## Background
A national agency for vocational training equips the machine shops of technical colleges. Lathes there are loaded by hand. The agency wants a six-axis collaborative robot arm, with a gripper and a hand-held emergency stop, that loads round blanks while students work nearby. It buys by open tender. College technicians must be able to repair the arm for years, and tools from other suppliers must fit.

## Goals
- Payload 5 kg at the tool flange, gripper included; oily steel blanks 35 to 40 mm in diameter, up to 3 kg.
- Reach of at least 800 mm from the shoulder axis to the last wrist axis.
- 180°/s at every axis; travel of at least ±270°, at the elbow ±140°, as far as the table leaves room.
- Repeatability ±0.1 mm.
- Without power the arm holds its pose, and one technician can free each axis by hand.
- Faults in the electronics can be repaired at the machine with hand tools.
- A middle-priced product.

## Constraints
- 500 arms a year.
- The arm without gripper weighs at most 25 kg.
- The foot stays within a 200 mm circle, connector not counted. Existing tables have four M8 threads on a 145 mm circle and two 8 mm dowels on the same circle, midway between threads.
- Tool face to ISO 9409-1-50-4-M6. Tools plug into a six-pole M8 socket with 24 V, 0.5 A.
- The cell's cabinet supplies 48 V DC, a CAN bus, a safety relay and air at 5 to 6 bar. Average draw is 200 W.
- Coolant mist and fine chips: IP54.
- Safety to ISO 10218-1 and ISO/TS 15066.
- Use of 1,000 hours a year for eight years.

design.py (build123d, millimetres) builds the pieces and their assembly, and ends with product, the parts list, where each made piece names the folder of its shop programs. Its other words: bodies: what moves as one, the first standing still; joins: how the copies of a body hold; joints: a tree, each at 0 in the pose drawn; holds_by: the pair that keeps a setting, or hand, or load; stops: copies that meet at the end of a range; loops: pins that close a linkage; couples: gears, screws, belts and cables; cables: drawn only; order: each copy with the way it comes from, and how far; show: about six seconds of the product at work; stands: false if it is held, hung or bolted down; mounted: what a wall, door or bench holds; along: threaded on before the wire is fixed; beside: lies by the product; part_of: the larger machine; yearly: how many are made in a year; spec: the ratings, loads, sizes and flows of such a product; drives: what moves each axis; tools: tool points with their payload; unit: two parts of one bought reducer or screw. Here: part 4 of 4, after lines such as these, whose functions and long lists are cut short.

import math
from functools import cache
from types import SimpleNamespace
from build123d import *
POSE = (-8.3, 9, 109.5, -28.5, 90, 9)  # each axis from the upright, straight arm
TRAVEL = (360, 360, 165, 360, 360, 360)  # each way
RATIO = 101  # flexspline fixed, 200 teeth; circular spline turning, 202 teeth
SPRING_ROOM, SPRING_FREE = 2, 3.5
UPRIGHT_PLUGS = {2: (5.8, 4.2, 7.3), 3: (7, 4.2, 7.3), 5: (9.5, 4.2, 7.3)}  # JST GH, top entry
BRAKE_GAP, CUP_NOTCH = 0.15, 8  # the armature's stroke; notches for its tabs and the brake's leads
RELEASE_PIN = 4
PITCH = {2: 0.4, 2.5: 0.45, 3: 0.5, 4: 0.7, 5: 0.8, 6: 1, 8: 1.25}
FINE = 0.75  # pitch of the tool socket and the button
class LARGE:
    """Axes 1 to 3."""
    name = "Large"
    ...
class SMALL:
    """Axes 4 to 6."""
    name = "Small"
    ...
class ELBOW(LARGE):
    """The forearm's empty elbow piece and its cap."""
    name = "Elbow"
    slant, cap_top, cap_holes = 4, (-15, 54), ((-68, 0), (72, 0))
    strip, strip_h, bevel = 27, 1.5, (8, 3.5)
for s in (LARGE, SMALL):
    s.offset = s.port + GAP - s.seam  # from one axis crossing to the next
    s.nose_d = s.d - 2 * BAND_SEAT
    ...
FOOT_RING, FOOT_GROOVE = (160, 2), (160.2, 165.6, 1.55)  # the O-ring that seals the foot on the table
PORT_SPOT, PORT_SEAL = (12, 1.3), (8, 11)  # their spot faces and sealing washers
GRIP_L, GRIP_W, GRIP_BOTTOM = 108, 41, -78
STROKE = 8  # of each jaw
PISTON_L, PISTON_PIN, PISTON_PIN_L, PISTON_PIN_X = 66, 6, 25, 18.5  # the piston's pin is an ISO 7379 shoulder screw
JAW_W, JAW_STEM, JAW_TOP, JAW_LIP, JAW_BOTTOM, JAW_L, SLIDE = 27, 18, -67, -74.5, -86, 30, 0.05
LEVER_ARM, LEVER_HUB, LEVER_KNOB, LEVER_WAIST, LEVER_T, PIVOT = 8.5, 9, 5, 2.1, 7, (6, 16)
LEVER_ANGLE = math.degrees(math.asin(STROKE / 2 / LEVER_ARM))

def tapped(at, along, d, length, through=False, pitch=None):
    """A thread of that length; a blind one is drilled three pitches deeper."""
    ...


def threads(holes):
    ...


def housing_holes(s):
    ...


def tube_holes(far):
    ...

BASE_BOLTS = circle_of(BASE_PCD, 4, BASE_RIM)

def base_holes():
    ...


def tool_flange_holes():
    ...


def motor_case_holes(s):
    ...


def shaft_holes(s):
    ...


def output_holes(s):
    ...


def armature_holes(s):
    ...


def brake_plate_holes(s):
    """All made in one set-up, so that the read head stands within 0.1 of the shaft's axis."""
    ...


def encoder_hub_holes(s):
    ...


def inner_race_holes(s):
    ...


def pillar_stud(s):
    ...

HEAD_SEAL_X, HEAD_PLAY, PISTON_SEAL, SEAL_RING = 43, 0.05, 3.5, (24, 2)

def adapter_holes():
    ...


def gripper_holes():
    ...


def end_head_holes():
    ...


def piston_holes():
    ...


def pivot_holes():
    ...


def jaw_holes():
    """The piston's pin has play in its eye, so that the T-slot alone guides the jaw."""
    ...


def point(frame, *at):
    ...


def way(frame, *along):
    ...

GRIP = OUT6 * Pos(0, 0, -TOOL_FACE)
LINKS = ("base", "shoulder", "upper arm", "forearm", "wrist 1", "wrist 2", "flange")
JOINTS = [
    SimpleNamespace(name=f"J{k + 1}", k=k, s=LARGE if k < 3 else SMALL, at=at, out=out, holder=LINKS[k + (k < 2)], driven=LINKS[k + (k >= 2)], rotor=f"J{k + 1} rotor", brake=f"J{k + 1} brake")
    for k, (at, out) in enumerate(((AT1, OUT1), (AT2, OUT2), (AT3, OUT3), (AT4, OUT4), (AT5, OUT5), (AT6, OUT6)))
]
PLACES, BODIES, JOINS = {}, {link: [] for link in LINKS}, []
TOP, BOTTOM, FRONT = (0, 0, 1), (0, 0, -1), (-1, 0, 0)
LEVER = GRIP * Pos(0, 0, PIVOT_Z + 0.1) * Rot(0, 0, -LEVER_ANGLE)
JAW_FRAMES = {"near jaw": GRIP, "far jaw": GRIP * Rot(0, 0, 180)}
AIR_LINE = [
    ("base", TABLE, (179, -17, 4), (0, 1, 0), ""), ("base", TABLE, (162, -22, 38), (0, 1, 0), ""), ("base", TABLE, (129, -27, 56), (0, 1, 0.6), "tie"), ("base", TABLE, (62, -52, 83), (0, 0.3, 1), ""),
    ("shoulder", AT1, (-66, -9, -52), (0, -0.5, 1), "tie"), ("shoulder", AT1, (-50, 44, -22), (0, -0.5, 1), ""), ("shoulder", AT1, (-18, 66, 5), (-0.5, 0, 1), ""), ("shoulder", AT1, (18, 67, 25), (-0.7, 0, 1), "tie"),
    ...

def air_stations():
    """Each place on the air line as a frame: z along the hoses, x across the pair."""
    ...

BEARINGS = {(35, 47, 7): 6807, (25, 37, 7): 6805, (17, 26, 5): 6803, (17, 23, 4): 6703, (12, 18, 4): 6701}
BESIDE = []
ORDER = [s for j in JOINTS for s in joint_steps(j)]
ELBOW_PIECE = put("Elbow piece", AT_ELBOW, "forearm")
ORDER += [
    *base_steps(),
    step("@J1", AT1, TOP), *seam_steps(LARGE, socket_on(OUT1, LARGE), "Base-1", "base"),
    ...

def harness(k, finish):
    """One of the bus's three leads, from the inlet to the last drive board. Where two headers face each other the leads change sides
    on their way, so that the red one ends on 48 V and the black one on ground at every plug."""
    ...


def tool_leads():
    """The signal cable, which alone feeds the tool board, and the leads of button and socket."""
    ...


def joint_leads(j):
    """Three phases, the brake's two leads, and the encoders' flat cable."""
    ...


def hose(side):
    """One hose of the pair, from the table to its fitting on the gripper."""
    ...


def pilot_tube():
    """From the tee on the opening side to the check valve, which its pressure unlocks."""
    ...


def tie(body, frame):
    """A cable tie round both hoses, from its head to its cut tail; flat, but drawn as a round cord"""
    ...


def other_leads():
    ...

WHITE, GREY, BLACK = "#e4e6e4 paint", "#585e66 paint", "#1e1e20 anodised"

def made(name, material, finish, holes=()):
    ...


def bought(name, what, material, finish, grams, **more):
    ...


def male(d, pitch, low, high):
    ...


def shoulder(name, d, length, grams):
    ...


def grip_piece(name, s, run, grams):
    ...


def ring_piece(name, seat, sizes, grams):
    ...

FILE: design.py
def joint_pieces(s):
    n, by = s.name, lambda large, small: large if s is LARGE else small
    motor = by("frameless motor 76 x 34, 48 V, 0.12 Nm/A, 1.65 Nm rated, 4.5 Nm peak", "frameless motor 54 x 27, 48 V, 0.12 Nm/A, 0.58 Nm rated, 1.67 Nm peak")
    gear = f"strain wave gear unit with crossed roller bearing, hat type, size {by('25 high torque', 17)}, 100:1"
    brake, seal = f"spring-applied disc brake {s.brake_d} with two release tabs, {by('1.6 Nm, 12 V 5 W', '0.35 Nm, 12 V 3 W')}", lambda sizes: "lip seal {} x {} x {} NBR".format(*sizes)
    pillar_threads = [male(s.pillar, PITCH[s.pillar], -pillar_stud(s), 0), *threads([tapped((0, 0, s.pillar_l), BOTTOM, s.pillar, 7)])]
    return {
        **made(f"{n} housing", "aluminium A356", WHITE, housing_holes(s)),
        **made(f"{n} cap", "PC", "#33323a translucent plastic"),
        **made(f"{n} gasket", "foam", "black rubber"),
        **made(f"{n} band", "rubber NBR", "black rubber"),
        **made(f"{n} motor case", "aluminium 6061-T6", "aluminium", motor_case_holes(s)),
        **made(f"{n} front plate", "aluminium 6061-T6", "aluminium"),
        **made(f"{n} motor shaft", "alloy steel 42CrMo4", "steel", shaft_holes(s)),
        **made(f"{n} output flange", by("steel C45", "aluminium 7075-T6"), by("blackened steel", "aluminium"), output_holes(s)),
        **made(f"{n} cable tube", "stainless steel 304", "chrome"),
        **made(f"{n} brake hub", "steel C45", "blackened steel"),
        **made(f"{n} brake plate", by("aluminium 6061-T6", "aluminium 5052-H32"), "aluminium", brake_plate_holes(s)),
        **made(f"{n} encoder hub", "aluminium 6061-T6", "aluminium", encoder_hub_holes(s)),
        **made(f"{n} drive board", "FR4", "green plastic"),
        **bought(f"{n} stator", motor, "steel", "copper", by(325, 125)),
        **bought(f"{n} rotor", motor, "steel", "steel", by(224, 56)),
        **bought(f"{n} flexspline", gear, "steel", "blackened steel", by(130, 55)),
        **bought(f"{n} circular spline", gear, "steel", "steel", by(160, 52)),
        **bought(f"{n} wave generator", gear, "steel", "steel", by(170, 55)),
        **bought(f"{n} outer race", gear, "steel", "blackened steel", by(260, 85)),
        **bought(f"{n} inner race", gear, "steel", "steel", by(280, 60), threads=threads(inner_race_holes(s))),
        **bought(f"{n} output seal", seal(s.out_seal), "rubber NBR", "black rubber", by(4, 2)),
        **bought(f"{n} shaft seal", seal(s.shaft_seal), "rubber NBR", "black rubber", 2),
        **bought(f"{n} tube seal", seal(s.tube_seal), "rubber NBR", "black rubber", by(1, 0.5)),
        f"{n} O-ring": {"bought": "ORING {}x{}".format(*s.o_ring)},
        f"{n} spline O-ring": {"bought": "ORING {}x{}".format(*s.spline_ring)},
        **bought(f"{n} wave spring", f"wave spring for a bearing of {s.rear[1]}, {SPRING_FREE} free, {by(50, 30)} N at {SPRING_ROOM}", "spring steel", "steel", by(0.5, 0.3), flexible=True),
        **ring_piece(f"{n} bore ring", f"bore of {s.front[1]}", s.bore_ring, by(2.5, 1.2)),
        **bought(f"{n} brake magnet", brake, "steel", "zinc steel", by(195, 68)),
        **bought(f"{n} brake armature", brake, "steel", "steel", by(38, 14), threads=threads(armature_holes(s))),
        **shoulder(f"{n} release pin", RELEASE_PIN, s.release_l, by(4.2, 3.7)),
        **bought(f"{n} brake disc", brake, "phenolic laminate", "#4a3c30 plastic", by(8, 3)),
        **bought(f"{n} magnet ring", "magnetic encoder ring {} x {} x {}".format(*s.magnet), "steel", "blackened steel", by(7, 3)),
        **bought(f"{n} read head", f"two-sided absolute encoder read head for rings of {s.magnet[1]}, 3.3 V, SPI", "FR4", "green plastic", by(6, 4)),
        **bought(f"{n} pillar", f"hexagon pillar M{s.pillar:g} x {s.pillar_l}, male and female", "brass", "brass", by(3.5, 2.2), threads=pillar_threads),
        **bought(f"Sleeve M{s.cap_screw:g}", "spacer sleeve {} x {} x {}".format(*s.sleeve), "stainless steel 304", "stainless steel", by(0.3, 0.1)),
        **bought(f"{n} wire guard", f"rubber grommet for a bore of {s.tube[1]}", "rubber", "black rubber", 0.3),
        **grip_piece(n, s, s, by(0.7, 0.3)),
        **bought(f"{n} bus plug", by("XT30 header with plug, 15 A, 30 A peak", "Nano-Fit 2 header with plug, 8 A"), "PA6", by("yellow plastic", "black plastic"), by(2, 1)),
        **bought(f"{n} motor plug", by("MR30 header with plug, 15 A, 30 A peak", "JST XH 3 header with plug, 3 A"), "PA6", by("black plastic", "white plastic"), 1.5),
    }


def standard_pieces():
    """Screws, dowels and ball bearings, by their names. Screws in metal are set with thread locker, which also seals the two that plug the gripper's air ways; those of the caps go in dry."""
    standards = {"Screw": "ISO4762", "Sunk screw": "ISO10642", "Set screw": "ISO4026", "Button screw": "ISO7380"}
    pieces = {name: {"bought": f"{standards[kind]} {size}"} for name in PLACES for kind, _, size in [name.rpartition(" ")] if kind in standards}
    pieces["Screw M8x25"] |= {"hosted": True, "finish": "stainless steel"}
    pieces["Washer M8"] = {"bought": "ISO7089 M8"}
    for d, length, grams in ((3, 6, 0.3), (4, 8, 0.8), (6, 12, 2.6)):
        pieces |= bought(f"Dowel {d}x{length}", f"hardened dowel pin ISO 8734, {d} x {length}", "bearing steel 100Cr6", "steel", grams)
    for race, share in (("inner", 0.3), ("outer", 0.7)):
        pieces |= {f"Bearing {number} {race}": {"bought": f"BEARING {number}"} for number in (6803, 6805)}
        for sizes, grams in ((LARGE.front, 29), (LARGE.tube_bearing, 4), (SMALL.tube_bearing, 3)):
            pieces |= bought(f"Bearing {BEARINGS[sizes]} {race}", "sealed ball bearing {}, {} x {} x {}".format(BEARINGS[sizes], *sizes), "steel", "steel", round(share * grams, 1))
    return pieces


PLUG, STOP = "circular plug and socket, 48 V 30 A, control supply and CAN, with latch, IP67", "emergency stop switch 22 mm, two opening contacts"
PIECES = {
    **made("Base", "aluminium A356", WHITE, base_holes()),
    **joint_pieces(LARGE),
    **joint_pieces(SMALL),
    **made("Elbow piece", "aluminium A356", WHITE, housing_holes(ELBOW)),
    **made("Elbow cap", "PC", "#4a4e58 plastic"),
    **made("Elbow gasket", "foam", "black rubber"),
    **made("Upper tube", "aluminium A356", GREY, tube_holes(LARGE)),
    **made("Forearm tube", "aluminium A356", GREY, tube_holes(SMALL)),
    **made("Tool flange", "aluminium 6061-T6", WHITE, tool_flange_holes()),
    **made("Tool board", "FR4", "green plastic"),
    **made("Adapter", "aluminium 6061-T6", BLACK, adapter_holes()),
    **made("Gripper body", "aluminium 6061-T6", BLACK, gripper_holes()),
    **made("End head", "aluminium 6061-T6", BLACK, end_head_holes()),
    **made("Piston", "aluminium 6061-T6", "aluminium", piston_holes()),
    **made("Jaw", "alloy steel 42CrMo4", "nickel", jaw_holes()),
    **made("Lever", "alloy steel 42CrMo4", "blackened steel"),
    **made("Finger", "aluminium 6061-T6", BLACK),
    **made("Pad", "rubber NBR", "#1d5a50 rubber"),
    **made("Handset top", "ABS", "#2c2d31 plastic"),
    **made("Handset bottom", "ABS", "#2c2d31 plastic"),
    **made("Handset board", "FR4", "green plastic"),
    **standard_pieces(),
    **grip_piece("Elbow", LARGE, SMALL, 0.7),
    **ring_piece("Large shaft ring", f"shaft of {LARGE.front[0]}", LARGE.shaft_ring, 1.2),
    **bought("Gap filler", "two-part thermal gap filler, 3.5 W/mK, insulating", "silicone", "#d890a0 rubber", 2),
    "Foot O-ring": {"bought": "ORING {}x{}".format(*FOOT_RING)},
    **bought("Inlet gasket", "flat gasket 32 x 32 x 1 for the inlet's flange", "rubber NBR", "black rubber", 0.8),
    **bought("Port seal", "flat sealing washer {} x {} x 1".format(*PORT_SEAL), "rubber NBR", "black rubber", 0.1),
    "Board screw": {"bought": "TAPPING 2.2x6.5"},
    **bought("Film socket", "ZIF socket for a film tail, 7 poles, pitch 1", "PA6", "white plastic", 0.3),
    **bought("Plug 4 poles", "JST GH 4 header with plug", "PA6", "white plastic", 0.4),
    "Seal ring": {"bought": "ORING {}x{}".format(*SEAL_RING)},
    **bought("Pivot", "hardened pull-out dowel pin DIN 7979, 6 x 16", "bearing steel 100Cr6", "steel", 2.8, threads=threads(pivot_holes())),
    **shoulder("Piston pin", PISTON_PIN, PISTON_PIN_L, 9),
    "Handset screw": {"bought": "TAPPING 2.9x9.5"},
    **bought("Plug 2 poles", "JST GH 2 header with plug", "PA6", "white plastic", 0.3),
    **bought("Plug 6 poles", "JST GH 6 header with plug", "PA6", "white plastic", 0.5),
    **{name: piece for poles in UPRIGHT_PLUGS for name, piece in bought(f"Upright plug {poles} poles", f"JST GH {poles} top-entry header with plug, 1 A a contact", "PA6", "white plastic", 0.4).items()},
    **bought("Tool bus plug", "JST GH 5 header with plug, 1 A a contact", "PA6", "white plastic", 0.4),
    **bought("Lead bush", "silicone bush for a hole of 7", "silicone", "black rubber", 0.1),
    **bought("Board spacer", "nylon spacer 2.7 x 5 x 2", "PA6", "white plastic", 0.1),
    **bought("Tool socket", "M8 panel socket, 6 poles, 30 V 2 A, IP67", "brass", "nickel", 6, threads=[male(8, FINE, -11, 0)]),
    **bought("Guide button", "panel push button M8, 24 V, IP67", "brass", "#8a9096 plastic", 5, threads=[male(8, FINE, -11, 0)]),
    **bought("Inlet", PLUG, "PA6", "black plastic", 30),
    **bought("Arm plug", PLUG, "PA6", "black plastic", 55),
    **bought("Plug latch", PLUG, "PA6", "#a8202a plastic", 4),
    **bought("Air tee", "push-in tee M5 for tube of 6, with a branch for tube of 4", "PBT", "white plastic", 5, threads=[male(5, PITCH[5], -4, 0)]),
    **bought("Check valve", "pilot-operated check valve M5 for tube of 6, pilot tube of 4, with vent button", "aluminium 6061-T6", "aluminium", 14, threads=[male(5, PITCH[5], -4, 0)]),
    **bought("Strap", "hook-and-loop strap, 20 wide", "fabric", "black fabric", 6),
    **bought("Stop switch", STOP, "PA6", "#e8c828 plastic", 22, threads=[male(22, 1, -9, 0)]),
    **bought("Stop button", STOP, "PA6", "#c8202c plastic", 8),
    **bought("Stop nut", "ring nut M22 x 1", "PA6", "black plastic", 1, threads=threads([tapped((0, 0, 0), BOTTOM, 22, 4, pitch=1)])),
    **bought("Keypad", "membrane keypad, six keys, film tail of 7 poles", "PET", "#26272b plastic", 4),
    **bought("USB socket", "USB panel socket with wireless stick", "ABS", "#3a3b40 plastic", 6),
    **bought("Handset connector", "circular metal connector, 12 poles", "brass", "nickel", 30),
    **bought("Ferrite", "clip-on ferrite for cable of 7", "ferrite", "#c4c6c8 plastic", 28),
}


def hinge(name, on, moves, frame, sense=1, **more):
    return {"name": name, "type": "hinge", "on": on, "moves": moves, "at": frame.position, "axis": way(frame, 0, 0, sense), **more}


SENSE = (1, 1, 1, -1, 1, 1)  # the three pitch axes turn the same way
product = {
    "name": "Six-axis collaborative arm, 5 kg",
    "yearly": 500,
    "pieces": PIECES,
    "bodies": BODIES,
    "joins": JOINS,
    "joints": [
        *[hinge(j.name, LINKS[j.k], LINKS[j.k + 1], j.at, SENSE[j.k], range=[-TRAVEL[j.k] - POSE[j.k], TRAVEL[j.k] - POSE[j.k]]) for j in JOINTS],
        *[hinge(j.rotor, j.holder, j.rotor, j.at, SENSE[j.k]) for j in JOINTS],
        # Without power each brake's own springs press its armature on the disc.
        *[{"name": j.brake, "type": "slide", "on": j.holder, "moves": j.brake, "at": point(j.at, 0, 0, j.s.armature_z), "axis": way(j.at, *TOP), "range": [0, BRAKE_GAP], "holds_by": j.coil} for j in JOINTS],
        *[{"name": jaw, "type": "slide", "on": "flange", "moves": jaw, "at": point(frame, GRIP_L / 2 - JAW_L / 2, 0, JAW_TOP), "axis": way(frame, *FRONT), "range": [0, STROKE]} for jaw, frame in JAW_FRAMES.items()],
        hinge("lever", "flange", "lever", LEVER, range=[0, 2 * LEVER_ANGLE]),
    ],
    "loops": [{"between": [jaw, "lever"], "type": "slot", "at": point(LEVER, 0, y, LEVER_T / 2), "axis": way(GRIP, *TOP), "along": way(GRIP, 0, 1, 0)} for jaw, y in zip(JAW_FRAMES, (LEVER_ARM, -LEVER_ARM))],
    "stops": [{"joint": "near jaw", "at": at, "between": ["Piston-1", head]} for at, head in ((0, "End head-1"), (STROKE, "End head-2"))],
    "couples": [{"follows": j.rotor, "drive": j.name, "ratio": -RATIO if j.k < 2 else RATIO, "between": [j.cam, j.spline], "unit": True} for j in JOINTS],
    "drives": [
        *[{"joint": j.name, "by": [j.stator, j.magnets], "rated": j.s.rated, "peak": j.s.peak, "speed": 180, "brake": True} for j in JOINTS],
        {"joint": "near jaw", "by": ["Gripper body-1", "Piston-1"], "rated": 300, "peak": 360, "speed": 80},  # bore 28 at 5 and 6 bar, shared by the two jaws
    ],
    "tools": [{"on": "Tool flange-1", "at": GRIP.position, "payload_kg": 5}],

    # Motor rail: 48 V from the controller, which fuses it at 15 A, limits its peaks to 25 A and has the braking resistor; through the inlet and from board to board on the red and black leads.
    #   The wrist's thinner leads start at the elbow's board, behind its fuse of 7 A.
    # Control rail: 48 V, fused at 1.6 A in the controller, in the grey signal cable with the CAN pair, on two cores and two contacts of 1 A in each plug. The motors can't feed it. It returns by the black lead and a core of its own.
    #   From it each drive board makes 12 V for its gate drivers and brake (0.47 A, on the wrist 0.3 A), and from that, by a second step-down converter, 3.3 V, 0.1 A for controller, CAN, amplifiers and encoders.
    #   The tool board makes 3.3 V for itself and, apart from that, 24 V, 0.5 A for the tool socket. With all brakes lifted and the socket at full load the rail carries 0.95 A: 59% of its fuse, 0.48 A a contact.
    #   Each run of the harness is made and tested beforehand, and its plugs pass the cable tubes. The encoders' flat cable is drawn as a round one
    # Motors: the MOSFET bridge of their own board, three leads, 14 A rated and 21 A peak on axes 1 to 3, 2.5 A and 3.5 A on axes 4 to 6; at 180 degrees a second they make 38 V.
    # Brakes: a low-side switch on their own board, two leads, 12 V, 0.42 A and 0.25 A. Encoders: SPI on their own board, one flat cable. Guide button: the tool board.
    # Tool socket: 24 V behind a resetting fuse and a surge diode, ground, two outputs on switches that limit their own current and heat, and two clamped inputs for 24 V.
    # Handset: ten of its connector's twelve poles: four for the stop button, four for USB, whose 5 V also feed the handset board (0.06 A), and two for the CAN pair on which that board reports the keys.
    # Stop button: two channels through the handset's cord to the controller's safety relay. The drives brake for 0.3 s; it then cuts both rails, so that the gates go dead and the brakes close, whatever the firmware does.
    # Air: two hoses at 6 bar from the valve in the cabinet, one to each side of the piston. That valve has two coils and stays put without current.
    #   The closing side's air passes the check valve, which the opening side's pressure unlocks through the pilot tube.
    "cables": [
        *[c for k, finish in ((-1, "red rubber"), (0, "grey rubber"), (1, "black rubber")) for c in harness(k, finish)],
        *[c for j in JOINTS for c in joint_leads(j)],
        *tool_leads(), *other_leads(), hose(-1), hose(1), pilot_tube(),
        *[tie(body, frame) for frame, (body, *_, held) in zip(air_stations(), AIR_LINE) if held == "tie"],
    ],
    "order": ORDER,
    "show": [
        {"light": True, "seconds": 0.3},
        {"move": {"J2": 9, "J3": 3, "J4": -12}, "seconds": 1},
        {"move": {"near jaw": STROKE}, "seconds": 0.4},
        {"move": {"J2": -8, "J3": -12, "J4": 20}, "seconds": 0.9},
        {"move": {"J1": 130, "J2": 5, "J3": -25, "J4": 20, "J5": -60, "J6": 90}, "seconds": 1.8},
        {"move": {"near jaw": 0}, "seconds": 0.4},
        {"move": {j.name: 0 for j in JOINTS}, "seconds": 1.8},
    ],
    "stands": False,
    "mounted": ["Base-1", *[f"Screw M8x25-{k + 1}" for k in range(len(BASE_BOLTS))]],
    "part_of": "machine tending cell",
    "beside": BESIDE,
    "spec": {
        "grams": 23700,  # an estimate: 22 kg for the arm, 1.7 kg for gripper and handset
        "volts": 48,
        "watts": 200,
        "ip": 54,
        "mates": [["Tool flange-1", "PCD 50"], ["Base-1", "PCD 145"]],
    },
}
